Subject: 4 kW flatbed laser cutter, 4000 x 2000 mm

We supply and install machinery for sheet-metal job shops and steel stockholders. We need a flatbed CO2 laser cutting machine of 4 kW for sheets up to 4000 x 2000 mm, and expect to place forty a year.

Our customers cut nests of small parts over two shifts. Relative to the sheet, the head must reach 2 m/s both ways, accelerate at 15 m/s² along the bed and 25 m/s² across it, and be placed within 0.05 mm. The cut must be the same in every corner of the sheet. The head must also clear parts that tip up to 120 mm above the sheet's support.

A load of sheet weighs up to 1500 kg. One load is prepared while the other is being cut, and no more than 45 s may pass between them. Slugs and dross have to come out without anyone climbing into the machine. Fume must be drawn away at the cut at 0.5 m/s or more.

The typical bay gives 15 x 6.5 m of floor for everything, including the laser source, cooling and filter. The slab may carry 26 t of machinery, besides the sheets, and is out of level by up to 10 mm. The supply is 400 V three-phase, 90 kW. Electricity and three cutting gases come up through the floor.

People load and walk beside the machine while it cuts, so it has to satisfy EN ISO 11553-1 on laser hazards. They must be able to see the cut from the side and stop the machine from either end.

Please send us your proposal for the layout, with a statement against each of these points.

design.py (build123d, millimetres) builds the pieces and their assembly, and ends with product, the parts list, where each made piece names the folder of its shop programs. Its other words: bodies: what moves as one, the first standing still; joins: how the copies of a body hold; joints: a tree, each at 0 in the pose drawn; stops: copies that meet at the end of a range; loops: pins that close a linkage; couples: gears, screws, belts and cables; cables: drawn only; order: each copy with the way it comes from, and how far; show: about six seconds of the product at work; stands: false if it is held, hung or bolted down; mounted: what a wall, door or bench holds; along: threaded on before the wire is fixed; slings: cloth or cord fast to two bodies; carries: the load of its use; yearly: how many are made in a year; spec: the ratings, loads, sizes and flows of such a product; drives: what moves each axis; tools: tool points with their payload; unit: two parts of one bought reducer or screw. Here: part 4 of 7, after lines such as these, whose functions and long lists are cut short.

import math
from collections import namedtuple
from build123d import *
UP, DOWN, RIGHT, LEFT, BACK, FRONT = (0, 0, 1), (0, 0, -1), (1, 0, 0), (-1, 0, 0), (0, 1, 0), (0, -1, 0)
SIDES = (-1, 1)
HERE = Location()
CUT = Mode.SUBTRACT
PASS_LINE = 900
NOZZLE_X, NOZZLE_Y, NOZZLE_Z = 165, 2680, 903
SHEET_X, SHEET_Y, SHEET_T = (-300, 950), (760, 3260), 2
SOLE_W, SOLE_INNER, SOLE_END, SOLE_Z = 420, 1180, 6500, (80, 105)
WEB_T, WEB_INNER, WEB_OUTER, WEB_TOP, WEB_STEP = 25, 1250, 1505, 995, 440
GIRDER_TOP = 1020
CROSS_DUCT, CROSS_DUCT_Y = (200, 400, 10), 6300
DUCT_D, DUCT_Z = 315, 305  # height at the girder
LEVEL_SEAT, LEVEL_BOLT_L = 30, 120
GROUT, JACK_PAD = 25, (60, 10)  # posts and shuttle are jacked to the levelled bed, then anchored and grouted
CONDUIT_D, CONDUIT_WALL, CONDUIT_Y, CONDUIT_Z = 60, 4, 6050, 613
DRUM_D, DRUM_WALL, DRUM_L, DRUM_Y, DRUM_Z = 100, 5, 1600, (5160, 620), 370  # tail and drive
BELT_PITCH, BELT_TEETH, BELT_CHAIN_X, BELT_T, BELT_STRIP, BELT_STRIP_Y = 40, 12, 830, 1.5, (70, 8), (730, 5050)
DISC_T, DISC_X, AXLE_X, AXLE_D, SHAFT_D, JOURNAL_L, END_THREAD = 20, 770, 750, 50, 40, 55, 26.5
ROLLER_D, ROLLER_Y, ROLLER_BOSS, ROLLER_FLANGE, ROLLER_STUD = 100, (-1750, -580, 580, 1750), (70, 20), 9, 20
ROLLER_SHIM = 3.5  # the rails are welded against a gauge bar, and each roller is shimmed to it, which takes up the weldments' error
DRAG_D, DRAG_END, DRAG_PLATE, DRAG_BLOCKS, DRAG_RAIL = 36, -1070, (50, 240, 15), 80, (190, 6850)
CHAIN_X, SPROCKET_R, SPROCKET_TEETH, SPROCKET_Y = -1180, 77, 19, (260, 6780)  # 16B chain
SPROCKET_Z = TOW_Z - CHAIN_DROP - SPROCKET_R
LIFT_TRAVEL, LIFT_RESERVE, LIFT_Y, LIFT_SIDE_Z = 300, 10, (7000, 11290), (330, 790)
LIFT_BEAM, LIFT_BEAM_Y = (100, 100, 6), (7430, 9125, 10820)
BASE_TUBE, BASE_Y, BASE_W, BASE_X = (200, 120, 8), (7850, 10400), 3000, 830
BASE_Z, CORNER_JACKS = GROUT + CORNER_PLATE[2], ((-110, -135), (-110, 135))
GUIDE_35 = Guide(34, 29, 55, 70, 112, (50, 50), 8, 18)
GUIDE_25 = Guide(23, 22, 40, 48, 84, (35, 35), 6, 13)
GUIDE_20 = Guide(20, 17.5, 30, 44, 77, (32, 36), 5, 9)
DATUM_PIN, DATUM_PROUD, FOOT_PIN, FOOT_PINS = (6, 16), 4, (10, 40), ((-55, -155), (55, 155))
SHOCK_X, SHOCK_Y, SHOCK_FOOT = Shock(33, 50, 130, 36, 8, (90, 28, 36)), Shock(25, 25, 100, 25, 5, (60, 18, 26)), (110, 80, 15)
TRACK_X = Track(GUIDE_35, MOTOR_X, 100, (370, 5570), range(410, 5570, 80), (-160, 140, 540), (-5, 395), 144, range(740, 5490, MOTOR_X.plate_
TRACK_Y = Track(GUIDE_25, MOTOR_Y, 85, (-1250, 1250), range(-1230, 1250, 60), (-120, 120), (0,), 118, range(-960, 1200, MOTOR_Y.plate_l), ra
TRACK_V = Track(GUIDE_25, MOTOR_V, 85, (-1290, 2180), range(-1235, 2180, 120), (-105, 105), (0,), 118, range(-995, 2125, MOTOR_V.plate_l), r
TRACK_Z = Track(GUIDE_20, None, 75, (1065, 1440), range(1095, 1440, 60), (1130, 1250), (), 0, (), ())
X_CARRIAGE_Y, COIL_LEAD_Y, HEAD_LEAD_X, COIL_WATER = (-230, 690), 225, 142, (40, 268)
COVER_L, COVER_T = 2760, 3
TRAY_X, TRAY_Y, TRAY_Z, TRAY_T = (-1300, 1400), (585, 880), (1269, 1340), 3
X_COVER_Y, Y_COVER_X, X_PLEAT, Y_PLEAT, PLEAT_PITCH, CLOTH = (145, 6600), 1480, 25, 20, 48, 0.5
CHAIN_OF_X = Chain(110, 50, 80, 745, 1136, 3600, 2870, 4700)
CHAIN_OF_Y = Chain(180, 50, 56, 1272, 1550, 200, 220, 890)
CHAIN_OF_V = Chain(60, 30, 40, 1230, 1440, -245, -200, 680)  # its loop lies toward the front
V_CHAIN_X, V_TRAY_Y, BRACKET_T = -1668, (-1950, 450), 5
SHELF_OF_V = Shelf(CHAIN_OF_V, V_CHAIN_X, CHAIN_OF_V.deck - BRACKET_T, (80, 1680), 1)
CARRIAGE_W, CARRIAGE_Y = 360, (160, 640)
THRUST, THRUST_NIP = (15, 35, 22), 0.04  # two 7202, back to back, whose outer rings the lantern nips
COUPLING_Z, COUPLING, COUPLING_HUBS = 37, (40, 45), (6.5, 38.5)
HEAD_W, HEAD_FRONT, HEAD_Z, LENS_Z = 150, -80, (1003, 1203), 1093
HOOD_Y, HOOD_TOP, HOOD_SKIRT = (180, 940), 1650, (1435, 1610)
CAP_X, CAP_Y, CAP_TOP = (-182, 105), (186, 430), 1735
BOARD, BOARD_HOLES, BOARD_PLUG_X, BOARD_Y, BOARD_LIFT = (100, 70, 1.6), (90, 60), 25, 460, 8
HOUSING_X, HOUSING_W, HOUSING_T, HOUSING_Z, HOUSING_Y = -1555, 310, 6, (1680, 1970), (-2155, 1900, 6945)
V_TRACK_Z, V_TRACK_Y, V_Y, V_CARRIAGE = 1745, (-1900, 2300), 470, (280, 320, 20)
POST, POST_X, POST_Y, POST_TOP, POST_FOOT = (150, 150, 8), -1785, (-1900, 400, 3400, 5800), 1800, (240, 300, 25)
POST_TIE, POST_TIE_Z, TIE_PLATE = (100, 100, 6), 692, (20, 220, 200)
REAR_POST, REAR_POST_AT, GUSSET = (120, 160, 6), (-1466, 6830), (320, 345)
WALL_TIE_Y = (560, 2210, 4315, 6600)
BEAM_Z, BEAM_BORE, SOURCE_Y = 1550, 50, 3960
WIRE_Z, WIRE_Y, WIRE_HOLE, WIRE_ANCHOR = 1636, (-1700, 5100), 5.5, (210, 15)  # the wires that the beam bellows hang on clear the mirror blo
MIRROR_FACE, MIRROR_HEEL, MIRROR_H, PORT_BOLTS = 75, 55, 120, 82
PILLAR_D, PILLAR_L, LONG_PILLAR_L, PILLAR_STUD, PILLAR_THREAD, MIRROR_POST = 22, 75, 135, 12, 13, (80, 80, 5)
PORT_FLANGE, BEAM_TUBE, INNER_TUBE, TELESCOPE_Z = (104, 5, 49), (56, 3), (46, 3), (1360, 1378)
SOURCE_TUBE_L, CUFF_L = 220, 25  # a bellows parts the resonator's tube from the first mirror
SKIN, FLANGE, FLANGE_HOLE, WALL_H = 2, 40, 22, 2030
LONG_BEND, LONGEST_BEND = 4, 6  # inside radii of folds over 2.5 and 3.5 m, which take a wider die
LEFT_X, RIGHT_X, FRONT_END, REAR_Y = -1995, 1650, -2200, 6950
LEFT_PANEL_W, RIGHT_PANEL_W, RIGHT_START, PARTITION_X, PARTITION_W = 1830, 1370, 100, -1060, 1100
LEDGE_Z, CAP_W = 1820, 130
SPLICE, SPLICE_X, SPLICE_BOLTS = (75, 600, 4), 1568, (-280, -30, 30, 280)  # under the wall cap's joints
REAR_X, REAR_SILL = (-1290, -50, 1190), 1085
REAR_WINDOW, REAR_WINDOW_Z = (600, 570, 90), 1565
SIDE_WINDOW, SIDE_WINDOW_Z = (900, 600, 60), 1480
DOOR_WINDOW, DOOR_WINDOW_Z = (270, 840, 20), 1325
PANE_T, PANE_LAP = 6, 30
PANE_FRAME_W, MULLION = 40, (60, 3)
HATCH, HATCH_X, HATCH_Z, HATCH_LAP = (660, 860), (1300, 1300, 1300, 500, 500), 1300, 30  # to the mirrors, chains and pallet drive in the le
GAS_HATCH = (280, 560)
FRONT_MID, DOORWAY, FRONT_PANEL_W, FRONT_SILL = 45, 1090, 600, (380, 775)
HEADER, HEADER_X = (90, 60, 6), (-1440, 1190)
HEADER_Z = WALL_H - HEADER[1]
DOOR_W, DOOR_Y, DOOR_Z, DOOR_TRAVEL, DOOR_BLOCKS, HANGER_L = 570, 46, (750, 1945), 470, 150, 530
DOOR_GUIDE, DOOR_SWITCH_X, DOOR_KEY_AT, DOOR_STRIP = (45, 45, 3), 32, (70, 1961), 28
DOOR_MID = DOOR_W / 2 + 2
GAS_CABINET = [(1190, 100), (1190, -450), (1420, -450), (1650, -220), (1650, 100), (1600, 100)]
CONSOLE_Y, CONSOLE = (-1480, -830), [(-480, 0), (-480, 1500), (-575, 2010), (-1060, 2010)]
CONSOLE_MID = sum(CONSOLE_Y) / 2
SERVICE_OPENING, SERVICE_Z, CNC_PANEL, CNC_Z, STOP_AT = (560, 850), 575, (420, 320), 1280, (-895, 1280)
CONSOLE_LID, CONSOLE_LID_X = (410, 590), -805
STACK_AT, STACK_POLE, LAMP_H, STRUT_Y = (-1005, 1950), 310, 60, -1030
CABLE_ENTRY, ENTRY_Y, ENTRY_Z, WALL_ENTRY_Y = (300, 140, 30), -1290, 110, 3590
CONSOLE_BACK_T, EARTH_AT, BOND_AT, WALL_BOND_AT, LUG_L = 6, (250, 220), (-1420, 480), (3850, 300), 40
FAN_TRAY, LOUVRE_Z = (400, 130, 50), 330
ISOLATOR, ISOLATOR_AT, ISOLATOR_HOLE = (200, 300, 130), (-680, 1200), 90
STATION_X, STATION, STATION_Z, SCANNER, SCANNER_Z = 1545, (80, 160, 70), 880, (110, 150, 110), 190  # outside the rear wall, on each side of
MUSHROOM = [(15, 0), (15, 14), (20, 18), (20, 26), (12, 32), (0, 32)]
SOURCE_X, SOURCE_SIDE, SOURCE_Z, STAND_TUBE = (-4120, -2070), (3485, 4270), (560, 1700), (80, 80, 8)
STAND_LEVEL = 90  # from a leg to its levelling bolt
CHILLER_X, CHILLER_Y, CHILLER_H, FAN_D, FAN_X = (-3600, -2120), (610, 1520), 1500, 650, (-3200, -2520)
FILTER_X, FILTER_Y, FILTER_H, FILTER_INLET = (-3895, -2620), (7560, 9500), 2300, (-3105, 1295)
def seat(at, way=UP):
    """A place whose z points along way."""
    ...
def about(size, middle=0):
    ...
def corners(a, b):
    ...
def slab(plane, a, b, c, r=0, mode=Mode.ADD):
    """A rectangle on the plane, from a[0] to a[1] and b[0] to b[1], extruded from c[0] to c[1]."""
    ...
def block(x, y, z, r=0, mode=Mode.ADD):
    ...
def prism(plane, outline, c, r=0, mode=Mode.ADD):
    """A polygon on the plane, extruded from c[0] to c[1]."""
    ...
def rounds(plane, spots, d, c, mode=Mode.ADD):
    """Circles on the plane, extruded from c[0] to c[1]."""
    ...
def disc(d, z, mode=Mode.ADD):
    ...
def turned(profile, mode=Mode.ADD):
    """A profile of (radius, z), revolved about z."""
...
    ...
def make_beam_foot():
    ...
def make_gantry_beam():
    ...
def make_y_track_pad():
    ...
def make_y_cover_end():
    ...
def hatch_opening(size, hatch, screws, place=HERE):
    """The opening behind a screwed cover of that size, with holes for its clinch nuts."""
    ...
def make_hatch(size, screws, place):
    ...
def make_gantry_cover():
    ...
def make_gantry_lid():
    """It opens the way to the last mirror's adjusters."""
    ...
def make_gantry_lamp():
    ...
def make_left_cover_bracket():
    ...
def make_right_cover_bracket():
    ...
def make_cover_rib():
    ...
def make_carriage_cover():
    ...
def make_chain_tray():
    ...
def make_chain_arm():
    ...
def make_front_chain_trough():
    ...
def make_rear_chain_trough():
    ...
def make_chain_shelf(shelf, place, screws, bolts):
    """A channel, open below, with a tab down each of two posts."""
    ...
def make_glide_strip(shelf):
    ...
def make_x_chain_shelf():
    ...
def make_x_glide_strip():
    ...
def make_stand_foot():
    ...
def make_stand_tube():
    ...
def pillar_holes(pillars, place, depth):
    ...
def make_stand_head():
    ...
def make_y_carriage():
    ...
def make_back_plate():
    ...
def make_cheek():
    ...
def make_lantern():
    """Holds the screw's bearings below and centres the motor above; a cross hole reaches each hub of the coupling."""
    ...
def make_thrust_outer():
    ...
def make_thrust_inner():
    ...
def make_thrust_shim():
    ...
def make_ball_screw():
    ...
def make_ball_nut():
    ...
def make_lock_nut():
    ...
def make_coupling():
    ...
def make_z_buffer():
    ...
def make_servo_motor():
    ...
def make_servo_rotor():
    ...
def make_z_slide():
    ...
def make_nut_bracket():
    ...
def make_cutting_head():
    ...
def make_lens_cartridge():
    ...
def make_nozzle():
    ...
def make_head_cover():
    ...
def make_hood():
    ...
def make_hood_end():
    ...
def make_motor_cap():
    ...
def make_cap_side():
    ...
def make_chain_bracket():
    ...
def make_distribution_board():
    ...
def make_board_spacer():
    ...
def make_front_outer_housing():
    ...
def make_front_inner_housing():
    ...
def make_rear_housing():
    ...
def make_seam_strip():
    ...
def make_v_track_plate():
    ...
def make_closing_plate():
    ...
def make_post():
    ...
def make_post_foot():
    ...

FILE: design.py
def make_post_tie():
    with BuildPart() as part:
        hollow_section(Plane.YZ, POST_TIE, (POST_X + POST[0] / 2 + WEB_OUTER + WEB_T, -TIE_PLATE[0]))
        tap(TROUGH_SCREWS, TIE_PLATES[0], through=12)
    return part.part


def make_tie_plate():
    with BuildPart() as part:
        slab(Plane.YZ, about(TIE_PLATE[1] + 10), about(TIE_PLATE[2]), (-TIE_PLATE[0], 0), 12)
        clear(TIE_SCREWS, TIE_PLATES[0])
    return part.part


def make_rear_post():
    with BuildPart() as part:
        hollow_section(Plane.XY, REAR_POST, (20, V_TRACK_Z - GIRDER_TOP))
    return part.part


def make_rear_post_foot():
    with BuildPart() as part:
        block((-72, 210), about(180), (0, 20), 10)
        clear(REAR_POST_SCREWS, REAR_POST_PLACE)
    return part.part


def make_post_gusset():
    with BuildPart() as part:
        prism(Plane.YZ, [(0, 0), (-GUSSET[0] - 60, 0), (-GUSSET[0] - 60, -20), (-20, -GUSSET[1] - 30), (0, -GUSSET[1] - 30)], about(10))
    return part.part


def make_wall_tie():
    with BuildPart() as part:
        folded(Plane.XZ, [(-230, 0), (0, 0), (0, 80)], 6, about(50))
        clear(WALL_TIE_SCREWS, WALL_TIES[0])
    return part.part

def make_v_carriage():
    with BuildPart() as part:
        block(about(V_CARRIAGE[0]), about(V_CARRIAGE[1]), (0, V_CARRIAGE[2]), 6)
        for screws in (V_BLOCK_SCREWS, V_COIL_SCREWS, V_HEAD_SCREWS):
            clear(screws, V_PLATE, sunk=True)
        pillar_holes(PILLARS[1] + PILLARS[2], V_PLATE, V_CARRIAGE[2])
        tap(GUARD_SCREWS, V_PLATE)
        tap(V_ARM_SCREWS, V_PLATE)
    return part.part


def make_v_chain_arm():
    z = CHAIN_OF_V.deck - BRACKET_T
    with BuildPart() as part:
        folded(Plane.YZ, [(-CHAIN_OF_V.moving - 75 - V_ARM.position.Y, z), (0, z), (0, V_PLATE_Z + 9)], BRACKET_T, about(CHAIN_OF_V.width - 6))
        clear(V_ARM_SCREWS, V_ARM)
        tap(V_CHAIN_SCREWS[1], V_ARM, through=12)
    return part.part


def make_v_chain_tray():
    x, z = (POST_X + POST[0] / 2, V_CHAIN_X + CHAIN_OF_V.width / 2 + 10), CHAIN_OF_V.floor - TRAY_T
    with BuildPart() as part:
        folded(Plane.XZ, [(x[0], z + 75), (x[0], z), (x[1], z)], TRAY_T, (-V_TRAY_Y[0], -V_TRAY_Y[1]), LONG_BEND)
        slots(V_TRAY_SCREWS, HERE, BACK)
        clear(V_CHAIN_SCREWS[0])
    return part.part


def make_v_chain_shelf():
    return make_chain_shelf(SHELF_OF_V, V_SHELF, V_SHELF_SCREWS, V_GLIDE_BOLTS)


def make_v_glide_strip():
    return make_glide_strip(SHELF_OF_V)


def make_wire_anchor():
    w, t = WIRE_ANCHOR
    with BuildPart() as part:
        slab(Plane.XZ, about(w), (WIRE_Z - V_TRACK_Z - 17, 0), about(t))
        rounds(Plane.XZ, [(s * MIRROR_FACE, WIRE_Z - V_TRACK_Z) for s in SIDES], WIRE_HOLE, about(t), CUT)
    return part.part


def make_v_guard():
    x = (-V_CARRIAGE[0] / 2 - 3, -V_CARRIAGE[0] / 2)
    with BuildPart() as part:
        slab(Plane.YZ, about(150), (2, 135), x, 6)
        slab(Plane.YZ, about(80), about(36, 80), x, 5, CUT)
        clear(GUARD_SCREWS, V_PLATE)
    return part.part


def make_mirror_block():
    a, b = MIRROR_FACE, MIRROR_HEEL
    with BuildPart() as part:
        prism(Plane.XY, [(a, a), (-b, a), (-b, b), (b, -b), (a, -b)], about(MIRROR_H))
        holes(PORTS, BEAM_BORE, a + BEAM_BORE / 2 + 1)
        clear(PILLAR_SCREWS[0], MIRRORS[0])
        tap(MIRROR_SCREWS[0], MIRRORS[0])
        tap(BELLOWS_SCREWS[0], MIRRORS[0])
        tap(FLANGE_SCREWS[0], MIRRORS[0])
    return part.part


def make_mirror():
    with BuildPart() as part:
        block(about(110), about(96), (0, 10), 8)
        disc(70, (10, 36))
        with PolarLocations(24, 3, 90):
            with Locations((0, 0, 36)):
                Cylinder(6, 10, align=(Align.CENTER, Align.CENTER, Align.MIN))
        clear(MIRROR_SCREWS[0], MIRRORS[0] * DIAGONAL)
    return part.part


def pillar_profile(length):
    r = PILLAR_D / 2
    return [(0, -PILLAR_STUD), (3.2, -PILLAR_STUD), (4, 0.8 - PILLAR_STUD), (4, 0), (r - 0.5, 0), (r, 0.5), (r, length - 0.5), (r - 0.5, length), (0, length)]


def make_mirror_pillar(length=PILLAR_L):
    with BuildPart() as part:
        turned(pillar_profile(length))
        thread_relief(8)
        tapped([seat((0, 0, length))], 8, PILLAR_THREAD)
        rounds(Plane.XZ, [(0, 30)], 6.5, about(PILLAR_D + 2), CUT)  # for a tommy bar
    return part.part


def make_long_pillar():
    return make_mirror_pillar(LONG_PILLAR_L)


def port_flange(z):
    block(about(PORT_FLANGE[0]), about(PORT_FLANGE[0]), z, 8)
    rounds(Plane.XY, corners(PORT_BOLTS, PORT_BOLTS), CLEARANCE[5], z, CUT)


def make_tube_flange(bore=PORT_FLANGE[2]):
    with BuildPart() as part:
        port_flange((0, PORT_FLANGE[1]))
        disc(bore, (0, PORT_FLANGE[1]), CUT)
    return part.part


def make_head_flange():
    return make_tube_flange(INNER_TUBE[0] - 2 * INNER_TUBE[1])


def make_beam_tube(size, end):
    with BuildPart() as part:
        disc(size[0], (PORT_FLANGE[1], end))
        disc(size[0] - 2 * size[1], (PORT_FLANGE[1], end), CUT)
    return part.part


def make_source_tube():
    return make_beam_tube(BEAM_TUBE, SOURCE_TUBE_L)


def make_port_bellows():
    """From the first mirror block to a cuff that is clipped on the source tube; it lets the resonator be aimed, settle and grow."""
    t, cuff, r = PORT_FLANGE[1], OUT_X - MIRROR_FACE - SOURCE_X[1] - SOURCE_TUBE_L, BEAM_TUBE[0] / 2
    fold = [(48 if k % 2 else 37, t + k * (cuff - t - 3) / 12) for k in range(13)]
    with BuildPart() as part:
        turned([*fold, *[(a - CLOTH, z) for a, z in reversed(fold)]])
        turned([(r, cuff - 3), (38, cuff - 3), (38, cuff), (r + 3, cuff), (r + 3, cuff + CUFF_L), (r, cuff + CUFF_L)])
        port_flange((0, t))
        disc(70, (0, t), CUT)
    return part.part


def make_outer_tube():
    return make_beam_tube(BEAM_TUBE, BEAM_Z - MIRROR_FACE - TELESCOPE_Z[0])


def make_inner_tube():
    return make_beam_tube(INNER_TUBE, TELESCOPE_Z[1] - HEAD_Z[1])


def make_beam_bellows(start, end):
    """Round folds between two square flanges; it fills the gap between two mirror blocks."""
    # The eyelets by which it hangs on its wire aren't drawn
    length, t = (end.position - start.position).length - 2 * MIRROR_FACE, PORT_FLANGE[1]
    folds = 2 * round(length / 120)
    fold = [(50 if k % 2 else 38, t + k * (length - 2 * t) / folds) for k in range(folds + 1)]
    with BuildPart() as part:
        turned([*fold, *[(r - CLOTH, z) for r, z in reversed(fold)]])
        for z in ((0, t), (length - t, length)):
            port_flange(z)
            disc(72, z, CUT)
    return part.part


# ---------------------------------------------------------------- enclosure


def make_panel(w, h, places, screws, anchored=False):
    with BuildPart() as part:
        pan(w, h)
        for pattern in screws:
            clear(pattern, *places)
        if anchored:
            rounds(Plane.XY, [(x, FLANGE_HOLE) for x in (100, w - 100)], 11, (0, SKIN), CUT)
    return part.part


def make_left_panel(k=1):
    with BuildPart() as part:
        add(make_panel(LEFT_PANEL_W, WALL_H - SKIN, LEFT_PANELS[1:2], (LEFT_SEAMS, LEFT_RAIL_SCREWS), True))
        hatch_opening(HATCH, HATCHES[k], HATCH_SCREWS, LEFT_PANELS[k])
    return part.part


def make_wall_hatch():
    return make_hatch(HATCH, HATCH_SCREWS, HATCHES[0])


def make_beam_panel():
    with BuildPart() as part:
        add(make_left_panel(3))
        rounds(Plane.XZ, [(LEFT_PANELS[3].position.Y - SOURCE_Y, BEAM_Z)], 160, (-SKIN, 0), CUT)
        window(LEFT_PANELS[3].position.Y - WALL_ENTRY_Y, ENTRY_Z, CABLE_ENTRY)
        for screws in (WALL_ENTRY_BOLTS, WALL_BOND_BOLT):
            clear(screws, LEFT_PANELS[3])
    return part.part


def make_duct_panel():
    with BuildPart() as part:
        add(make_left_panel(4))
        rounds(Plane.XZ, [(REAR_Y - CROSS_DUCT_Y, DUCT_Z)], DUCT_D + 95, (-SKIN, 0), CUT)
    return part.part


def make_right_panel():
    with BuildPart() as part:
        add(make_panel(RIGHT_PANEL_W, WALL_H - SKIN, RIGHT_PANELS[1:2], (RIGHT_SEAMS, CAP_SCREWS), True))
        window(RIGHT_PANEL_W / 2, SIDE_WINDOW_Z, SIDE_WINDOW)
    return part.part


def make_partition():
    return make_panel(PARTITION_W, WALL_H, PARTITIONS, (PARTITION_SEAMS, PARTITION_END_SEAM, STRUT_BOLT), True)


def make_console_partition():
    with BuildPart() as part:
        add(make_partition())
        window(ENTRY_Y - FRONT_END, ENTRY_Z, CABLE_ENTRY)
        for screws in (CONSOLE_ENTRY_BOLTS, BOND_BOLT):
            clear(screws, PARTITIONS[0])
    return part.part


def make_end_panel():
    return make_panel(PARTITION_X - LEFT_X, WALL_H, [END_PANEL], (LEFT_END_SEAM, PARTITION_SEAMS), True)


def make_rear_panel():
    with BuildPart() as part:
        add(make_panel(REAR_PANEL_W, WALL_H - REAR_SILL, REAR_PANELS[:1], (REAR_SEAMS, REAR_PANE_SCREWS)))
        window(REAR_PANEL_W / 2, REAR_WINDOW_Z - REAR_SILL, REAR_WINDOW)
    return part.part


def make_station_panel(w, h, k, place, screws):
    """It carries a stop station and a scanner, with a hole behind each for its lead."""
    with BuildPart() as part:
        add(make_panel(w, h, [place], (*screws, STATION_SCREWS, SCANNER_SCREWS), True))
        holes([place.inverse() * p for p in (STATIONS[k], SCANNERS[k])], 13, SKIN)
    return part.part


def make_rear_left_panel():
    return make_station_panel(REAR_X[0] - LEFT_X, WALL_H, 0, REAR_LEFT, (LEFT_SEAMS, REAR_SEAMS))


def make_rear_right_panel():
    return make_panel(RIGHT_X - REAR_X[2], WALL_H - REAR_SILL, [REAR_RIGHT], (REAR_SEAMS, RIGHT_END_SEAM, GUSSET_SCREWS))


def make_rear_low_panel():
    return make_station_panel(RIGHT_X + REAR_X[0], REAR_SILL, 1, REAR_LOW, (RIGHT_END_SEAM,))


def make_mullion():
    with BuildPart() as part:
        block(about(MULLION[0]), (-MULLION[1], 0), (0, WALL_H - REAR_SILL))
    return part.part


def make_stop_station():
    w, h, depth = STATION
    with BuildPart() as part:
        block(about(w), about(h), (0, depth), 8)
        rounds(Plane.XY, [(0, -h / 4)], 28, (depth, depth + 12))  # the release button
        tap(STATION_SCREWS, STATIONS[0])
    return part.part


def make_station_button():
    with BuildPart() as part:
        turned([(0, 0), *MUSHROOM])
    return part.part


def make_scanner():
    """Its window, a cone above its body, sweeps a level plane between the shuttle's base and its lift."""
    w, h, depth = SCANNER
    with BuildPart() as part:
        block(about(w), about(h), (0, 20), 6)
        slab(Plane.XZ, about(w), (0, depth), (h / 2, -15), 12)
        with Locations(Pos(0, 15, depth - 45) * Rot(-90, 0, 0)):
            Cone(32, 44, h / 2 - 15, align=(Align.CENTER, Align.CENTER, Align.MIN))
        tap(SCANNER_SCREWS, SCANNERS[0])
    return part.part


def make_front_panel():
    with BuildPart() as part:
        add(make_panel(FRONT_PANEL_W, HEADER_Z - FRONT_SILL[0], FRONT_PANELS, (FRONT_SEAMS, CABINET_SEAM, HEADER_SCREWS, PARTITION_END_SEAM)))
        window(FRONT_PANEL_W / 2, DOOR_WINDOW_Z - FRONT_SILL[0], DOOR_WINDOW)
    return part.part


def make_sill_panel():
    return make_panel(DOORWAY, FRONT_SILL[1] - FRONT_SILL[0], [SILL], (FRONT_SEAMS,))


def make_door():
    with BuildPart() as part:
        pan(DOOR_W, DOOR_Z[1] - DOOR_Z[0])
        window(DOOR_W / 2, DOOR_WINDOW_Z - DOOR_Z[0], DOOR_WINDOW)
        clear(DOOR_SCREWS[0], DOORS[0])
        for screws, place in zip(HANDLE_SCREWS, DOORS):
            clear(screws, place)
    return part.part


def make_pane(size, screws=None, place=HERE):
    with BuildPart() as part:
        lap = PANE_LAP * (2 if screws else 1)
        slab(Plane.XZ, about(size[0] + lap), about(size[1] + lap), (-PANE_T, 0), size[2] + 10)
        if screws:
            holes(screws.seen_from([place]), CLEARANCE[8], screws.length)  # wide, for the pane grows with heat
    return part.part


def make_rear_pane():
    return make_pane(REAR_WINDOW, REAR_PANE_SCREWS, REAR_PANES[0])


def make_pane_frame():
    """One on each side; the outer one spreads the nuts' load over the pane."""
    w, h, r = REAR_WINDOW
    with BuildPart() as part:
        slab(Plane.XZ, about(w + 2 * PANE_FRAME_W), about(h + 2 * PANE_FRAME_W), (-SKIN, 0), r + PANE_FRAME_W)
        window(0, 0, REAR_WINDOW)
        clear(REAR_PANE_SCREWS, PANE_FRAMES[0])
    return part.part


def make_side_pane():
    return make_pane(SIDE_WINDOW)


def make_front_pane():
    return make_pane(DOOR_WINDOW)


def make_left_top_rail(y):
    # In three lengths that meet over the panels' seams
    x, z = LEFT_X + FLANGE, WALL_H - SKIN
    with BuildPart() as part:
        folded(Plane.XZ, [(LEFT_X, z), (x + LONGEST_BEND, z), (x + LONGEST_BEND, LEDGE_Z), (x + 55, LEDGE_Z)], SKIN, (-y[0], -y[1]), LONGEST_BEND)
        clear(LEFT_RAIL_SCREWS)
        if y[1] > WALL_TIE_Y[0]:
            clear(WALL_TIE_SCREWS)
    return part.part


def make_left_front_rail():
    return make_left_top_rail((FRONT_END, FRONT_END + LEFT_PANEL_W))


def make_left_middle_rail():
    return make_left_top_rail((FRONT_END + LEFT_PANEL_W, FRONT_END + 3 * LEFT_PANEL_W))


def make_left_rear_rail():
    return make_left_top_rail((FRONT_END + 3 * LEFT_PANEL_W, REAR_Y))


def make_wall_cap(y):
    # In three lengths that meet over the panels' seams
    x = RIGHT_X + SKIN + 0.5
    with BuildPart() as part:
        folded(Plane.XZ, [(x, WALL_H - 45), (x, WALL_H), (x - CAP_W, WALL_H), (x - CAP_W, WALL_H - 45)], SKIN, (-y[0], -y[1]), LONG_BEND)
        clear(CAP_SCREWS)
        clear(SPLICE_SCREWS)
        if y[1] == REAR_Y:
            clear(GUSSET_SCREWS)
    return part.part


def make_front_wall_cap():
    return make_wall_cap((290, RIGHT_START + 2 * RIGHT_PANEL_W))


def make_middle_wall_cap():
    return make_wall_cap((RIGHT_START + 2 * RIGHT_PANEL_W, RIGHT_START + 4 * RIGHT_PANEL_W))


def make_rear_wall_cap():
    return make_wall_cap((RIGHT_START + 4 * RIGHT_PANEL_W, REAR_Y))


def make_cap_splice():
    with BuildPart() as part:
        block(about(SPLICE[0]), about(SPLICE[1]), (-SPLICE[2], 0), 6)
        clear(SPLICE_SCREWS, SPLICES[0])
    return part.part


def make_corner_gusset():
    with BuildPart() as part:
        prism(Plane.XY, [(REAR_X[2], REAR_Y + FLANGE), (REAR_X[2], REAR_Y), (RIGHT_X - CAP_W, 6250), (RIGHT_X, 6250), (RIGHT_X, REAR_Y + FLANGE)], (WALL_H, WALL_H + SKIN), 5)
        clear(GUSSET_SCREWS)
    return part.part


def make_header():
    with BuildPart() as part:
        hollow_section(Plane.YZ, HEADER, HEADER_X)
        clear(HEADER_END_SCREW, HEADER_PLACE)
        rounds(Plane.XZ, [(p.position.X, 0) for p in DOOR_SWITCHES], 9, (-HEADER[0] / 2, 0), CUT)  # the door switches' leads
        tap(HEADER_SCREWS, HEADER_PLACE, through=12)
        for screws in (DOOR_RAIL_SCREWS, DOOR_STOP_SCREWS, DOOR_SWITCH_SCREWS):
            tap(screws, HEADER_PLACE, through=30)
    return part.part


def make_door_hanger():
    y = HEADER[0] + GUIDE_20.height + 3
    with BuildPart() as part:
        folded(Plane.YZ, [(DOOR_Y + 4, DOOR_Z[1]), (y, DOOR_Z[1]), (y, WALL_H + 6), (HEADER[0] + 2, WALL_H + 6)], 3, about(HANGER_L))
        clear(HANGER_SCREWS[0], HANGERS[0])
        clear(DOOR_SCREWS[0], HANGERS[0])
        for screws, place in zip(DOOR_KEY_SCREWS, HANGERS):
            clear(screws, place)
    return part.part


def make_door_strip():
    """On the left door's edge; it laps behind the right door, so that no ray passes between them."""
    x, y = FRONT_MID - DOOR_MID + DOOR_W / 2 - SKIN, DOOR_Y + FLANGE + 3
    with BuildPart() as part:
        folded(Plane.XY, [(x, y - DOOR_STRIP), (x, y), (x + DOOR_STRIP, y)], SKIN, (DOOR_Z[0] + 3 * SKIN, DOOR_Z[1] - 3 * SKIN))
    return part.part


def make_door_switch():
    # Its locking pawl isn't drawn
    key = DOOR_KEY_AT[1] - DOOR_SWITCHES[0].position.Z
    with BuildPart() as part:
        block((key - 11, 28), about(40), (0, 24), 3)
        block(about(14, key), about(40), (10, 16), mode=CUT)
        clear(DOOR_SWITCH_SCREWS, DOOR_SWITCHES[0])
    return part.part


def make_door_key():
    with BuildPart() as part:
        block(about(30), about(16), (0, 20), 2)
        block((-45, 0), about(10), (15, 19), 3)
        tap(DOOR_KEY_SCREWS[0], DOOR_KEYS[0])
    return part.part


def make_door_guide():
    """The doors' lower edges run between it and the sill."""
    with BuildPart() as part:
        hollow_section(Plane.YZ, DOOR_GUIDE, about(DOORWAY))
    return part.part


def make_door_stop():
    with BuildPart() as part:
        block(about(36), about(30), (0, 24), 3)
        disc(CLEARANCE[5], (0, 24), CUT)
    return part.part


def make_handle():
    with BuildPart() as part:
        slab(Plane.YZ, (-38, 0), about(160), about(18), 8)
        slab(Plane.YZ, (-26, 10), about(120), about(18), 6, CUT)
        tap(HANDLE_SCREWS[0], HANDLES[0])
    return part.part


def make_strut():
    with BuildPart() as part:
        folded(Plane.XZ, [(-1485, HOUSING_Z[1]), (-1425, HOUSING_Z[1]), (-1425, WALL_H), (PARTITION_X, WALL_H)], 4, about(40, -STRUT_Y), 5)
        clear(STRUT_BOLT)
        clear(STRUT_SCREW)
    return part.part


def make_gas_cabinet():
    with BuildPart() as part:
        folded(Plane.XY, [(GAS_CABINET[1][0], GAS_CABINET[1][1] + FLANGE), *GAS_CABINET[1:]], SKIN, (0, WALL_H - SKIN))
        clear(RIGHT_SEAMS)
        hatch_opening(GAS_HATCH, GAS_HATCH_PLACE, GAS_HATCH_SCREWS)
    return part.part


def make_gas_hatch():
    return make_hatch(GAS_HATCH, GAS_HATCH_SCREWS, GAS_HATCH_PLACE)


def make_cabinet_wall():
    # Butt-welded to the folded shell
    (x, rear), (_, front) = GAS_CABINET[:2]
    with BuildPart() as part:
        block((x, x + SKIN), (front + FLANGE, rear), (0, WALL_H - SKIN))
        for screws in (CABINET_SEAM, GAS_SCREWS):
            clear(screws)
    return part.part


def make_cabinet_roof():
    with BuildPart() as part:
        prism(Plane.XY, [*GAS_CABINET[:4], (RIGHT_X, 288), (RIGHT_X - CAP_W, 288)], (WALL_H - SKIN, WALL_H), 4)
    return part.part


def make_gas_valves():
    with BuildPart() as part:
        block(about(240), about(160), (0, 40), 4)
        rounds(Plane.XY, [(x, 30) for x in (-70, 0, 70)], 40, (40, 110))
        block(about(120), (-65, -10), (40, 150), 5)
        tap(GAS_SCREWS, GAS_VALVES)
    return part.part


def make_console_front():
    with BuildPart() as part:
        folded(Plane.XZ, CONSOLE, 3, (-CONSOLE_Y[0] - 3, -CONSOLE_Y[1] + 3))
        for size, z in ((SERVICE_OPENING, SERVICE_Z), ((CNC_PANEL[0] - 50, CNC_PANEL[1] - 50), CNC_Z)):
            slab(Plane.YZ, about(size[0], CONSOLE_MID), about(size[1], z), about(10, CONSOLE[0][0]), 10, CUT)
        rounds(Plane.YZ, [STOP_AT], 22.3, about(10, CONSOLE[0][0]), CUT)
        block(about(CONSOLE_LID[0] - 60, CONSOLE_LID_X), about(CONSOLE_LID[1] - 60, CONSOLE_MID), about(10, CONSOLE[2][1]), 10, CUT)
        for screws in (LID_SCREWS, SERVICE_SCREWS, CNC_SCREWS):
            holes(screws.seats, CLINCH[0], screws.length)
    return part.part


def make_console_back():
    with BuildPart() as part:
        block((PARTITION_X, CONSOLE_BACK_X), (CONSOLE_Y[0] + 3, CONSOLE_Y[1] - 3), (0, CONSOLE[2][1] - 3))
        slab(Plane.YZ, about(CABLE_ENTRY[0], ENTRY_Y), about(CABLE_ENTRY[1], ENTRY_Z), (PARTITION_X, CONSOLE_BACK_X), CABLE_ENTRY[2], CUT)
        tap(AMPLIFIER_SCREWS, through=12)
        tap(SWITCHGEAR_SCREWS, through=12)
        clear(BOND_BOLT)
        clear(CONSOLE_ENTRY_BOLTS)
    return part.part


def make_cable_entry():
    # The split rubber inserts, which grip each cable against a pull, aren't drawn
    w, h, r = CABLE_ENTRY
    with BuildPart() as part:
        block(about(w + 40), about(h + 40), (0, 4), 10)
        block(about(w - 1), about(h - 1), (-SKIN, 18), r)
        block(about(w - 26), about(h - 30), (-SKIN, 18), 12, CUT)
        clear(WALL_ENTRY_BOLTS, CABLE_ENTRIES[1])
    return part.part


def make_lug(d):
    with BuildPart() as part:
        block(about(2 * d), (-18, d + 1), (0, 2), 4)
        rounds(Plane.XZ, [(0, 5)], 9.6, (16, LUG_L))
        disc(d + 0.4, (0, 2), CUT)
    return part.part


def console_side():
    prism(Plane.XZ, [*CONSOLE, (PARTITION_X, 0)], (0, 3))


def make_console_side():
    with BuildPart() as part:
        console_side()
        rounds(Plane.XZ, [ISOLATOR_AT], ISOLATOR_HOLE, (0, 3), CUT)
        clear(ISOLATOR_SCREWS, Pos(0, CONSOLE_Y[0] + 3, 0))
    return part.part


def make_main_switch():
    w, h, depth = ISOLATOR
    with BuildPart() as part:
        block(about(w), about(h), (0, depth), 10)
        disc(70, (depth, depth + 12))
        block(about(22), (-30, 65), (depth + 12, depth + 40), 8)
        tap(ISOLATOR_SCREWS, MAIN_SWITCH)
    return part.part


def make_console_light_side():
    with BuildPart() as part:
        console_side()
        rounds(Plane.XZ, [STACK_AT], 13.5, (0, 3), CUT)
        holes(STACK_SCREWS.seen_from([Pos(0, CONSOLE_Y[1], 0)]), CLINCH[0], STACK_SCREWS.length)
    return part.part


def make_console_lid():
    with BuildPart() as part:
        block(about(CONSOLE_LID[0]), about(CONSOLE_LID[1]), (0, SKIN), 8)
        clear(LID_SCREWS, LID_PLACE)
    return part.part

def make_service_cover():
    with BuildPart() as part:
        block(about(SERVICE_OPENING[0] + 60), about(SERVICE_OPENING[1] + 50), (0, SKIN), 12)
        with BuildSketch():
            with Locations((0, -LOUVRE_Z), (0, LOUVRE_Z)):
                with GridLocations(130, 20, 3, 4):
                    SlotOverall(110, 8)
        extrude(amount=SKIN, mode=CUT)
        for screws in (SERVICE_SCREWS, FAN_SCREWS):
            clear(screws, ON_CONSOLE * Pos(0, SERVICE_Z, 0))
    return part.part


def make_fan_tray():
    w, h, depth = FAN_TRAY
    with BuildPart() as part:
        block(about(w), about(h), (-depth, 0), 6)
        rounds(Plane.XY, [(x, 0) for x in (-130, 0, 130)], 114, (-depth, 0), CUT)
        tap(FAN_SCREWS, FAN_PLACE)
    return part.part


def make_cnc_panel():
    with BuildPart() as part:
        block(about(CNC_PANEL[0]), about(CNC_PANEL[1]), (0, 6), 8)
        block(about(CNC_PANEL[0] - 54), about(CNC_PANEL[1] - 54), (-110, 0), 10)
        block(about(211, -65), about(158, 45), (4, 6), mode=CUT)  # 10.4 inch screen
        with Locations((0, -90, 6)):
            with GridLocations(32, 30, 11, 3):
                Box(24, 20, 6)
        clear(CNC_SCREWS, ON_CONSOLE * Pos(0, CNC_Z, 0))
    return part.part


def make_stop_button():
    with BuildPart() as part:
        turned([(0, -45), (11.15, -45), (11.15, 0), *MUSHROOM])
    return part.part


def make_button_nut():
    with BuildPart() as part:
        disc(30, (0, 6))
        disc(22.3, (0, 6), CUT)
    return part.part


def make_module(module, screws=SWITCHGEAR_SCREWS):
    """A drive or switchgear module with an ear above and below."""
    place, w, h, depth = module
    with BuildPart() as part:
        block(about(w), about(h + 40), (0, 3), 3)
        block(about(w), about(h), (3, depth), 3)
        block(about(w - 24), (-h / 2 + 10, -h / 2 + 50), (depth, depth + 14))
        clear(screws, place)
    return part.part


def make_light_pole():
    with BuildPart() as part:
        block(about(70), (0, 4), about(60))
        block(about(30), (4, 50), (-15, 15))
        rounds(Plane.XY, [(0, 36)], 22, (15, STACK_POLE - 70))
        rounds(Plane.XY, [(0, 36)], 68, (STACK_POLE - 70, STACK_POLE))
        clear(STACK_SCREWS, STACK_LIGHT)
    return part.part


def make_lamp(h=LAMP_H):
    with BuildPart() as part:
        disc(68, (0, h))
        chamfer(part.edges().group_by(Axis.Z)[-1], 2)
    return part.part


# ---------------------------------------------------------------- units beside the machine


def make_stand_leg():
    with BuildPart() as part:
        hollow_section(Plane.XY, STAND_TUBE, (SOLE_Z[1], STAND_Z))
    return part.part


def make_stand_sole():
    with BuildPart() as part:
        block((-50, STAND_LEVEL + 40), about(100), SOLE_Z, 12)
        rounds(Plane.XY, [(STAND_LEVEL, 0)], 20, SOLE_Z, CUT)
    return part.part


def make_stand_bearer():
    with BuildPart() as part:
        hollow_section(Plane.YZ, STAND_TUBE, about(STAND_X[1] - STAND_X[0] + 200))
        tap(SOURCE_SCREWS, *STAND_BEARERS, through=25)
    return part.part


def make_stand_brace():
    with BuildPart() as part:
        hollow_section(Plane.XZ, STAND_TUBE, about(STAND_Y[1] - STAND_Y[0] - STAND_TUBE[0]))
    return part.part


def make_resonator():
    (x0, x1), (y0, y1), (z0, z1) = SOURCE_X, SOURCE_SIDE, SOURCE_Z
    with BuildPart() as part:
        block(SOURCE_X, SOURCE_SIDE, SOURCE_Z, 12)
        for x in (STAND_X[0] + 120, STAND_X[1] - 120):
            block(about(100, x), (y0 - 48, y1 + 48), (z0, z0 + 12), 6)
        for x in (x0 + 440, x0 + 1280, x1 - 350):  # seams between its covers
            block(about(6, x), (y0 - 1, y0 + 3), (z0 + 30, z1), mode=CUT)
            block(about(6, x), (y1 - 3, y1 + 1), (z0 + 30, z1), mode=CUT)
        for x in (x0 + 440, x1 - 350):
            block(about(6, x), SOURCE_SIDE, (z1 - 3, z1), mode=CUT)
        rounds(Plane.YZ, [(SOURCE_Y, BEAM_Z)], PORT_FLANGE[2], (x1 - 60, x1), CUT)
        slots(SOURCE_SCREWS, HERE, RIGHT)
        tap(FLANGE_SCREWS[1])
    return part.part


def make_chiller():
    with BuildPart() as part:
        block(CHILLER_X, CHILLER_Y, (100, CHILLER_H), 15)
        for x in (CHILLER_X[0] + 250, CHILLER_X[1] - 250):
            block(about(150, x), CHILLER_Y, (0, 100))
        rounds(Plane.XY, [(x, sum(CHILLER_Y) / 2) for x in FAN_X], FAN_D - 20, (CHILLER_H - 150, CHILLER_H), CUT)
        for y in CHILLER_Y:
            slab(Plane.XZ, (CHILLER_X[0] + 180, CHILLER_X[1] - 180), (700, CHILLER_H - 200), about(40, -y), 10, CUT)
    return part.part


def make_chiller_grille():
    with BuildPart() as part:
        slab(Plane.XZ, about(CHILLER_X[1] - CHILLER_X[0] - 362), about(598), (0, 6), 10)
        with Locations((0, -11, 0)):
            with Locations(*[(0, 0, z) for z in range(-270, 271, 30)]):
                Box(CHILLER_X[1] - CHILLER_X[0] - 400, 10, 8)
    return part.part


def make_chiller_fan():
    r = FAN_D / 2
    with BuildPart() as part:
        turned([(r - 8, 0), (r, 0), (r, 100), (r - 8, 100)])
        disc(150, (-150, 104))
        with PolarLocations(r / 2, 8):
            with Locations((0, 0, 96)):
                Box(r - 2, 8, 6)
        for d in range(230, FAN_D - 40, 90):
            turned([(d / 2, 97), (d / 2 + 4, 97), (d / 2 + 4, 102), (d / 2, 102)])
        with PolarLocations(r / 2 + 15, 5):
            Box(r - 90, 150, 4, rotation=(25, 0, 0))
    return part.part


def make_dust_collector():
    (x0, x1), (y0, y1) = FILTER_X, FILTER_Y
    with BuildPart() as part:
        block(FILTER_X, FILTER_Y, (0, FILTER_H), 10)
        block((x0 + 180, x0 + 580), (y0 + 80, y0 + 520), (FILTER_H - 300, FILTER_H), mode=CUT)  # clean air outlet
        for y in (y0 + 800, y0 + 1350):
            block((x0 + 60, x1 - 60), (y, y + 90), (FILTER_H, FILTER_H + 40))
        block((x1 - 3, x1), about(6, y0 + 620), (0, FILTER_H), mode=CUT)
        rounds(Plane.XZ, [FILTER_INLET], DUCT_D - 15, (-y0, -y0 - 200), CUT)
    return part.part


def make_filter_door():
    with BuildPart() as part:
        slab(Plane.YZ, (FILTER_Y[1] - 900, FILTER_Y[1] - 40), (500, FILTER_H - 330), (FILTER_X[1], FILTER_X[1] + 20), 10)
        rounds(Plane.YZ, [(FILTER_Y[1] - 850, z) for z in (800, 1700)], 40, (FILTER_X[1] + 20, FILTER_X[1] + 45))
    return part.part


def make_fume_duct():
    (x, z), end = FILTER_INLET, -WEB_OUTER - WEB_T
    with BuildPart() as part:
        with BuildLine() as way:
            FilletPolyline((x, FILTER_Y[0], z), (x, FILTER_Y[0] - 480, z), (x, FILTER_Y[0] - 480, DUCT_Z), (x, CROSS_DUCT_Y, DUCT_Z), (end, CROSS_DUCT_Y, DUCT_Z), radius=DUCT_D + 45)
        with BuildSketch(Plane((x, FILTER_Y[0], z), z_dir=FRONT)):
            Circle(DUCT_D / 2)
            Circle(DUCT_D / 2 - 1, mode=CUT)
        sweep(path=way.wire())
        for plane, middle, rim, c in ((Plane.YZ, (CROSS_DUCT_Y, DUCT_Z), 70, (end - 4, end)), (Plane.XZ, FILTER_INLET, 20, (-FILTER_Y[0], 20 - FILTER_Y[0]))):
            rounds(plane, [middle], DUCT_D + rim, c)
            rounds(plane, [middle], DUCT_D - 4, c, CUT)
        clear(DUCT_SCREWS)
    return part.part


if __name__ == "__main__":
    assembly = Compound(children=[
        *copies(SOLES, make_sole_plate()),  # Sole plate
        INNER_WEBS[0] * make_left_inner_web(),  # Left inner web-1
        INNER_WEBS[1] * make_right_inner_web(),  # Right inner web-1
        OUTER_WEBS[0] * make_left_outer_web(),  # Left outer web-1
        OUTER_WEBS[1] * make_right_outer_web(),  # Right outer web-1
        *copies(END_RIBS, make_end_rib()),  # End rib
        *copies(DUCT_RIBS, make_duct_rib()),  # Duct rib
        *copies(TOP_PLATES, make_top_plate()),  # Top plate
        *copies(X_TRACKS, make_track_pad()),  # Track pad
        *copies(FLOORS, make_floor_plate()),  # Floor plate
        *copies(CROSS_TUBES, make_cross_tube()),  # Cross tube
        *copies(ZONE_WALLS, make_zone_wall()),  # Zone wall
        *copies(DAMPERS, make_damper()),  # Damper
        *copies(DAMPERS, make_damper_blade()),  # Damper blade
        Pos(0, CROSS_DUCT_Y, DUCT_Z) * make_cross_duct(),  # Cross duct-1
        Pos(0, CONDUIT_Y, CONDUIT_Z) * make_conduit(),  # Conduit-1
        Pos(0, BULKHEAD_Y, SOLE_Z[1]) * make_bulkhead(),  # Bulkhead-1
        DOOR_GUIDE_PLACE * make_door_guide(),  # Door guide-1
        HERE * make_scrap_trough(),  # Scrap trough-1
        *copies(BED_RAILS, make_bed_rail()),  # Bed rail
        *copies(X_COVER_ENDS, make_x_cover_end()),  # X cover end
        *copies(CONVEYOR_SIDES, make_conveyor_side()),  # Conveyor side
        *copies(BELT_STRIPS, make_belt_strip()),  # Belt strip
        *copies(CHAIN_STRIPS, make_chain_strip()),  # Chain strip
        *copies(NUT_PLATES, make_nut_plate()),  # Nut plate
        *copies(LEVELLERS, make_levelling_pad()),  # Levelling pad
        *copies(JACK_PADS, make_jack_pad()),  # Jack pad
        *copies([p * Pos(0, 0, z + LEVEL_BOLT_L) for places, z in ((LEVELLERS, LEVEL_SEAT), (JACK_PADS, JACK_PAD[1])) for p in places], make_levelling_bolt()),  # Levelling bolt
        *copies([p * Pos(0, 0, SOLE_Z[1]) for p in LEVELLERS] + JACKS, make_nut(20)),  # Lock nut M20
        *copies(DRUM_ENDS[::2], make_drum_tube()),  # Drum tube
        *copies([end * Pos(0, 0, DISC_X) for end in DRUM_ENDS], make_drum_disc()),  # Drum disc
        *copies(DRUM_BEARINGS, make_drum_axle()),  # Drum axle
        CONVEYOR_DRIVE * make_drive_axle(),  # Drive axle-1
        *copies(KEYS, make_key()),  # Parallel key
        Pos(0, sum(DRUM_Y) / 2, DRUM_Z) * make_scrap_belt(),  # Scrap belt-1
        *copies([end * Pos(0, 0, BELT_CHAIN_X) for end in DRUM_ENDS], make_belt_sprocket()),  # Belt sprocket
        HERE * make_cart_shell(),  # Cart shell-1
        *copies(CART_SIDES, make_cart_side()),  # Cart side
        *copies(CART_WHEELS, make_cart_wheel()),  # Cart wheel
        *copies(DRUM_BEARINGS, make_bearing_housing()),  # Bearing housing
        *copies(DRUM_BEARINGS, make_bearing_insert()),  # Bearing insert
        *copies([p * grub for p in DRUM_BEARINGS for grub in GRUBS], make_set_screw()),  # Set screw
        CONVEYOR_DRIVE * make_conveyor_gearmotor(),  # Conveyor gearmotor-1
        CONVEYOR_DRIVE * make_hollow_shaft(),  # Conveyor output shaft-1
        PALLET_DRIVE * make_pallet_gearmotor(),  # Pallet gearmotor-1
        PALLET_DRIVE * make_hollow_shaft(),  # Pallet output shaft-1
        PALLET_DRIVE * make_sprocket_shaft(),  # Sprocket shaft-1
        *copies(SHAFT_ENDS, make_shaft_washer()),  # Shaft washer
        PALLET_DRIVE * make_drive_sprocket(),  # Drive sprocket-1
        IDLER * make_idler_sprocket(),  # Idler sprocket-1
        IDLER * make_idler_axle(),  # Idler axle-1
        Pos(CHAIN_X, sum(SPROCKET_Y) / 2, SPROCKET_Z) * make_roller_chain(),  # Roller chain-1
        DRAG_FACE * make_drag_link(),  # Drag link-1
        DRAG_TRACK * make_rail(GUIDE_20, DRAG_RAIL, DRAG_RAIL_SCREWS, DRAG_TRACK),  # Drag rail-1
        *copies(DRAG_BLOCK_PLACES, make_block(GUIDE_20)),  # Drag block
        DRAG_FACE * make_drag_plate(),  # Drag plate-1
        DRAG_FACE * make_drag_pin(),  # Drag pin-1
        *copies(PALLET_STOPS, make_pallet_stop()),  # Pallet stop
        *copies(PALLET_BUFFERS, make_pallet_buffer()),  # Pallet buffer
        *copies(LOCKS, make_pallet_lock()),  # Pallet lock
        *copies(LOCKS, make_lock_bolt()),  # Lock bolt
        *copies(LOCK_LUGS, make_lock_lug()),  # Lock lug
        *copies(CHUTES, make_chute()),  # Chute
        GATE_SENSOR * make_gate_sensor(),  # Gate sensor-1
        *copies(PALLET_SWITCHES, make_switch()),  # Pallet switch
        *copies(PALLET_SIDES, make_pallet_side()),  # Pallet side
        *copies(PALLET_ENDS, make_pallet_end()),  # Pallet end
        *copies(BEARERS, make_bearer()),  # Bearer
        *copies(COMBS, make_comb()),  # Comb
        *copies(SLATS, make_slat()),  # Slat
        *copies(RETAINERS, make_slat_retainer()),  # Slat retainer
        *copies(ROLLER_SEATS, make_roller_boss()),  # Roller boss
        *copies([p * Pos(0, 0, ROLLER_BOSS[1]) for p in ROLLER_SEATS], make_roller_shim()),  # Roller shim
        *copies([p * Pos(0, 0, ROLLER_BOSS[1] + ROLLER_SHIM) for p in ROLLER_SEATS], make_track_roller()),  # Track roller
        *copies(TOWS, make_tow_spacer()),  # Tow spacer
        *copies(TOWS, make_tow_plate()),  # Tow plate
        Pos(SHEET_X[1], SHEET_Y[0], PASS_LINE) * make_sheet(),  # Sheet-1
        *copies(CORNERS, make_corner_plate()),  # Corner plate
        *copies([Pos(0, y, BASE_Z + BASE_TUBE[1] / 2) for y in BASE_Y], make_base_cross_tube()),  # Base cross tube
        *copies([Pos(s * BASE_X, sum(BASE_Y) / 2, BASE_Z + BASE_TUBE[1] / 2) for s in SIDES], make_base_long_tube()),  # Base long tube
        *copies([Pos(s * BASE_X, BASE_Y[0] - BASE_TUBE[0] / 2, GROUT) for s in SIDES], make_shuttle_foot()),  # Shuttle foot
        *copies(COLUMNS, make_column_foot()),  # Column foot
        *copies(COLUMNS, make_guide_column()),  # Guide column
        *copies(CYLINDERS, make_cylinder_barrel()),  # Cylinder barrel
        *copies(CYLINDERS, make_piston_rod()),  # Piston rod
        POWER_PACK * make_power_pack(),  # Power pack-1
        *copies([Pos(s * (WEB_INNER + WEB_T / 2), LIFT_Y[0], LIFT_SIDE_Z[0]) for s in SIDES], make_lift_side()),  # Lift side
        *copies(LIFT_RAILS, make_lift_rail()),  # Lift rail
        *copies([Pos(0, y, LIFT_SIDE_Z[0] + LIFT_BEAM[1] / 2) for y in LIFT_BEAM_Y], make_lift_beam()),  # Lift beam
        *copies(LIFT_BRACKETS, make_lift_bracket()),  # Lift bracket
        *copies([p * Pos(0, s * 90, 0) for p in LIFT_BRACKETS for s in SIDES], make_lift_gusset()),  # Lift gusset
        *copies(BUSHES, make_guide_bush()),  # Guide bush
        *copies(rails_on(TRACK_X, X_TRACKS), make_rail(GUIDE_35, TRACK_X.ends, X_RAIL_SCREWS, rails_on(TRACK_X, X_TRACKS)[0])),  # X rail
        *copies(blocks_on(TRACK_X, X_SLIDES), make_block(GUIDE_35)),  # X block
        *copies(plates_on(TRACK_X, X_TRACKS), make_magnet_plate(TRACK_X, X_MAGNET_SCREWS, X_TRACKS[0])),  # X magnet plate
        *copies(coils_on(TRACK_X, X_SLIDES), make_coil(TRACK_X)),  # X coil
        *copies(X_SCALES, make_scale(TRACK_X)),  # X scale
        *copies(rails_on(TRACK_Y, [Y_TRACK]), make_rail(GUIDE_25, TRACK_Y.ends, Y_RAIL_SCREWS, rails_on(TRACK_Y, [Y_TRACK])[0])),  # Y rail
        *copies(blocks_on(TRACK_Y, [Y_SLIDE]), make_block(GUIDE_25)),  # Y block
        *copies(plates_on(TRACK_Y, [Y_TRACK]), make_magnet_plate(TRACK_Y, Y_MAGNET_SCREWS, Y_TRACK)),  # Y magnet plate
        *copies(coils_on(TRACK_Y, [Y_SLIDE]), make_coil(TRACK_Y)),  # Y coil
        Y_TRACK * Pos(TRACK_Y.scale, 0, 0) * make_scale(TRACK_Y),  # Y scale-1
        *copies(rails_on(TRACK_V, [V_TRACK]), make_rail(GUIDE_25, TRACK_V.ends, V_RAIL_SCREWS, rails_on(TRACK_V, [V_TRACK])[0])),  # V rail
        *copies(blocks_on(TRACK_V, [V_SLIDE]), make_block(GUIDE_25)),  # V block
        *copies(plates_on(TRACK_V, [V_TRACK]), make_magnet_plate(TRACK_V, V_MAGNET_SCREWS, V_TRACK)),  # V magnet plate
        *copies(coils_on(TRACK_V, [V_SLIDE]), make_coil(TRACK_V)),  # V coil
        V_TRACK * Pos(TRACK_V.scale, 0, 0) * make_scale(TRACK_V),  # V scale-1
        *copies(READ_HEADS, make_read_head()),  # Read head
        *copies([p * Pos(0, 0, -DATUM_PIN[1]) for p in X_PINS + Y_PINS + V_PINS], make_dowel(DATUM_PIN)),  # Datum pin
        *copies([p * Pos(0, 0, -FOOT_PIN[1]) for p in FOOT_DOWELS], make_dowel(FOOT_PIN)),  # Foot dowel
        *copies(X_SHOCKS, make_shock_absorber(SHOCK_X, X_BUFFER_SCREWS, X_SHOCKS[0])),  # X buffer
        *copies(Y_SHOCKS, make_shock_absorber(SHOCK_Y, Y_BUFFER_SCREWS, Y_SHOCKS[0])),  # Y buffer
        *copies(X_STRIKERS, make_x_striker()),  # X striker
        *copies(Y_STRIKERS, make_y_striker()),  # Y striker
        *copies(Z_BUFFERS, make_z_buffer()),  # Z buffer
        *copies(BUFFERS, make_buffer(GUIDE_25, V_BUFFER_SCREWS, BUFFERS[0])),  # V buffer
        *copies(X_CARRIAGES, make_x_carriage()),  # X carriage
        *copies(BEAM_FEET, make_beam_foot()),  # Beam foot
        GANTRY_BEAM * make_gantry_beam(),  # Gantry beam-1
        Y_TRACK * make_y_track_pad(),  # Y track pad-1
        *copies(Y_COVER_ENDS, make_y_cover_end()),  # Y cover end
        GANTRY * make_gantry_cover(),  # Gantry cover-1
        GANTRY_LID_PLACE * make_gantry_lid(),  # Gantry lid-1
        GANTRY_LAMP * make_gantry_lamp(),  # Gantry lamp-1
        GANTRY_LAMP * Pos(0, 0, -COVER_T - 6) * make_button_nut(),  # Lamp nut-1
        COVER_BRACKETS[0] * make_left_cover_bracket(),  # Left cover bracket-1
        COVER_BRACKETS[1] * make_right_cover_bracket(),  # Right cover bracket-1
        *copies(COVER_RIBS, make_cover_rib()),  # Cover rib
        *copies(CARRIAGE_COVERS, make_carriage_cover()),  # Carriage cover
        GANTRY * make_chain_tray(),  # Chain tray-1
        X_CHAIN_ARM * make_chain_arm(),  # Chain arm-1
        X_CHAIN * make_front_chain_trough(),  # Front chain trough-1
        X_CHAIN * make_rear_chain_trough(),  # Rear chain trough-1
        X_SHELF * make_x_chain_shelf(),  # X chain shelf-1

        *copies(X_GLIDES, make_x_glide_strip()),  # X glide strip
        MIRROR_STAND * make_stand_foot(),  # Stand foot-1
        MIRROR_STAND * make_stand_tube(),  # Stand tube-1
        MIRROR_STAND * make_stand_head(),  # Stand head-1
        *copies(X_TRACKS, make_x_way_cover((X_COVER_Y[0] - 4, NOZZLE_Y + X_CARRIAGE_Y[0]))),  # Front X bellows
        *copies(X_TRACKS, make_x_way_cover((NOZZLE_Y + X_CARRIAGE_Y[1], X_COVER_Y[1] + 4))),  # Rear X bellows
        Y_TRACK * make_y_way_cover((-Y_COVER_X - 4, NOZZLE_X - CARRIAGE_W / 2)),  # Left Y bellows-1
        Y_TRACK * make_y_way_cover((NOZZLE_X + CARRIAGE_W / 2, Y_COVER_X + 4)),  # Right Y bellows-1
        X_CHAIN * make_cable_chain(CHAIN_OF_X, X_CHAIN_SCREWS, X_CHAIN),  # X cable chain-1
        Y_CHAIN * make_cable_chain(CHAIN_OF_Y, Y_CHAIN_SCREWS, Y_CHAIN),  # Y cable chain-1
        CARRIAGE * make_y_carriage(),  # Y carriage-1
        CARRIAGE * make_back_plate(),  # Back plate-1
        *copies(CHEEKS, make_cheek()),  # Cheek
        SPINDLE * make_lantern(),  # Lantern-1
        SPINDLE * make_thrust_outer(),  # Thrust bearing outer-1
        SPINDLE * make_thrust_inner(),  # Thrust bearing inner-1
        SPINDLE * Pos(0, 0, THRUST[2]) * make_thrust_shim(),  # Thrust shim-1
        SPINDLE * make_ball_screw(),  # Ball screw-1
        BALL_NUT * make_ball_nut(),  # Ball nut-1
        SPINDLE * Pos(0, 0, THRUST[2]) * make_lock_nut(),  # Bearing lock nut-1
        SPINDLE * Pos(0, 0, COUPLING_Z) * make_coupling(),  # Coupling-1
        SERVO * make_servo_motor(),  # Z motor-1
        SERVO * make_servo_rotor(),  # Z rotor-1
        *copies(rails_on(TRACK_Z, [Z_TRACK]), make_rail(GUIDE_20, TRACK_Z.ends, Z_RAIL_SCREWS, rails_on(TRACK_Z, [Z_TRACK])[0])),  # Z rail
        *copies(blocks_on(TRACK_Z, [Z_TRACK]), make_block(GUIDE_20)),  # Z block
        CARRIAGE * make_z_slide(),  # Z slide-1
        BALL_NUT * make_nut_bracket(),  # Nut bracket-1
        CARRIAGE * make_cutting_head(),  # Cutting head-1
        CARRIAGE * Pos(0, 0, LENS_Z) * make_lens_cartridge(),  # Lens cartridge-1
        CARRIAGE * Pos(0, 0, NOZZLE_Z) * make_nozzle(),  # Nozzle-1
        CARRIAGE * make_head_cover(),  # Head cover-1
        CARRIAGE * make_hood(),  # Hood-1
        *copies([CARRIAGE * Pos(0, y - s * 4, 0) for y, s in zip(HOOD_Y, SIDES)], make_hood_end()),  # Hood end
        CARRIAGE * make_motor_cap(),  # Motor cap-1
        *copies([CARRIAGE * Pos(x, 0, 0) for x in (CAP_X[0] + 4, CAP_X[1] - SKIN)], make_cap_side()),  # Cap side
        CARRIAGE * make_chain_bracket(),  # Chain bracket-1
        BOARD_PLACE * make_distribution_board(),  # Distribution board-1
        *copies([BOARD_PLACE * Pos(x, y, 0) for x, y in corners(*BOARD_HOLES)], make_board_spacer()),  # Board spacer
        HOUSING_HALVES[0] * make_front_outer_housing(),  # Front outer housing-1
        HOUSING_HALVES[1] * make_front_inner_housing(),  # Front inner housing-1
        *copies(HOUSING_HALVES[2:], make_rear_housing()),  # Rear housing
        *copies(SEAM_STRIPS, make_seam_strip()),  # Seam strip
        V_TRACK * make_v_track_plate(),  # V track plate-1
        HOUSING * make_closing_plate(),  # Closing plate-1
        *copies(POSTS, make_post()),  # Post
        *copies(POSTS, make_post_foot()),  # Post foot
        *copies(TIE_PLATES, make_post_tie()),  # Post tie
        *copies(TIE_PLATES, make_tie_plate()),  # Tie plate
        REAR_POST_PLACE * make_rear_post(),  # Rear post-1
        REAR_POST_PLACE * make_rear_post_foot(),  # Rear post foot-1
        Pos(REAR_POST_AT[0] + 40, REAR_POST_AT[1] - REAR_POST[1] / 2, V_TRACK_Z) * make_post_gusset(),  # Post gusset-1
        *copies(WALL_TIES, make_wall_tie()),  # Wall tie
        V_PLATE * make_v_carriage(),  # V carriage-1
        V_PLATE * make_v_guard(),  # V guard-1
        V_ARM * make_v_chain_arm(),  # V chain arm-1
        HERE * make_v_chain_tray(),  # V chain tray-1
        V_SHELF * make_v_chain_shelf(),  # V chain shelf-1
        V_GLIDES[0] * make_v_glide_strip(),  # V glide strip-1
        V_CHAIN * make_cable_chain(CHAIN_OF_V, V_CHAIN_SCREWS, V_CHAIN),  # V cable chain-1
        *copies(WIRE_ANCHORS, make_wire_anchor()),  # Wire anchor
        *copies(PILLARS[0], make_long_pillar()),  # Long pillar
        *copies(sum(PILLARS[1:], []), make_mirror_pillar()),  # Mirror pillar
        *copies(MIRRORS, make_mirror_block()),  # Mirror block
        *copies([m * DIAGONAL for m in MIRRORS], make_mirror()),  # Mirror
        *copies(PORT_FLANGES[1:3], make_tube_flange()),  # Tube flange
        HEAD_PORT * make_head_flange(),  # Head flange-1
        PORT_FLANGES[0] * make_port_bellows(),  # Port bellows-1
        PORT_FLANGES[1] * make_source_tube(),  # Source tube-1
        PORT_FLANGES[2] * make_outer_tube(),  # Outer tube-1
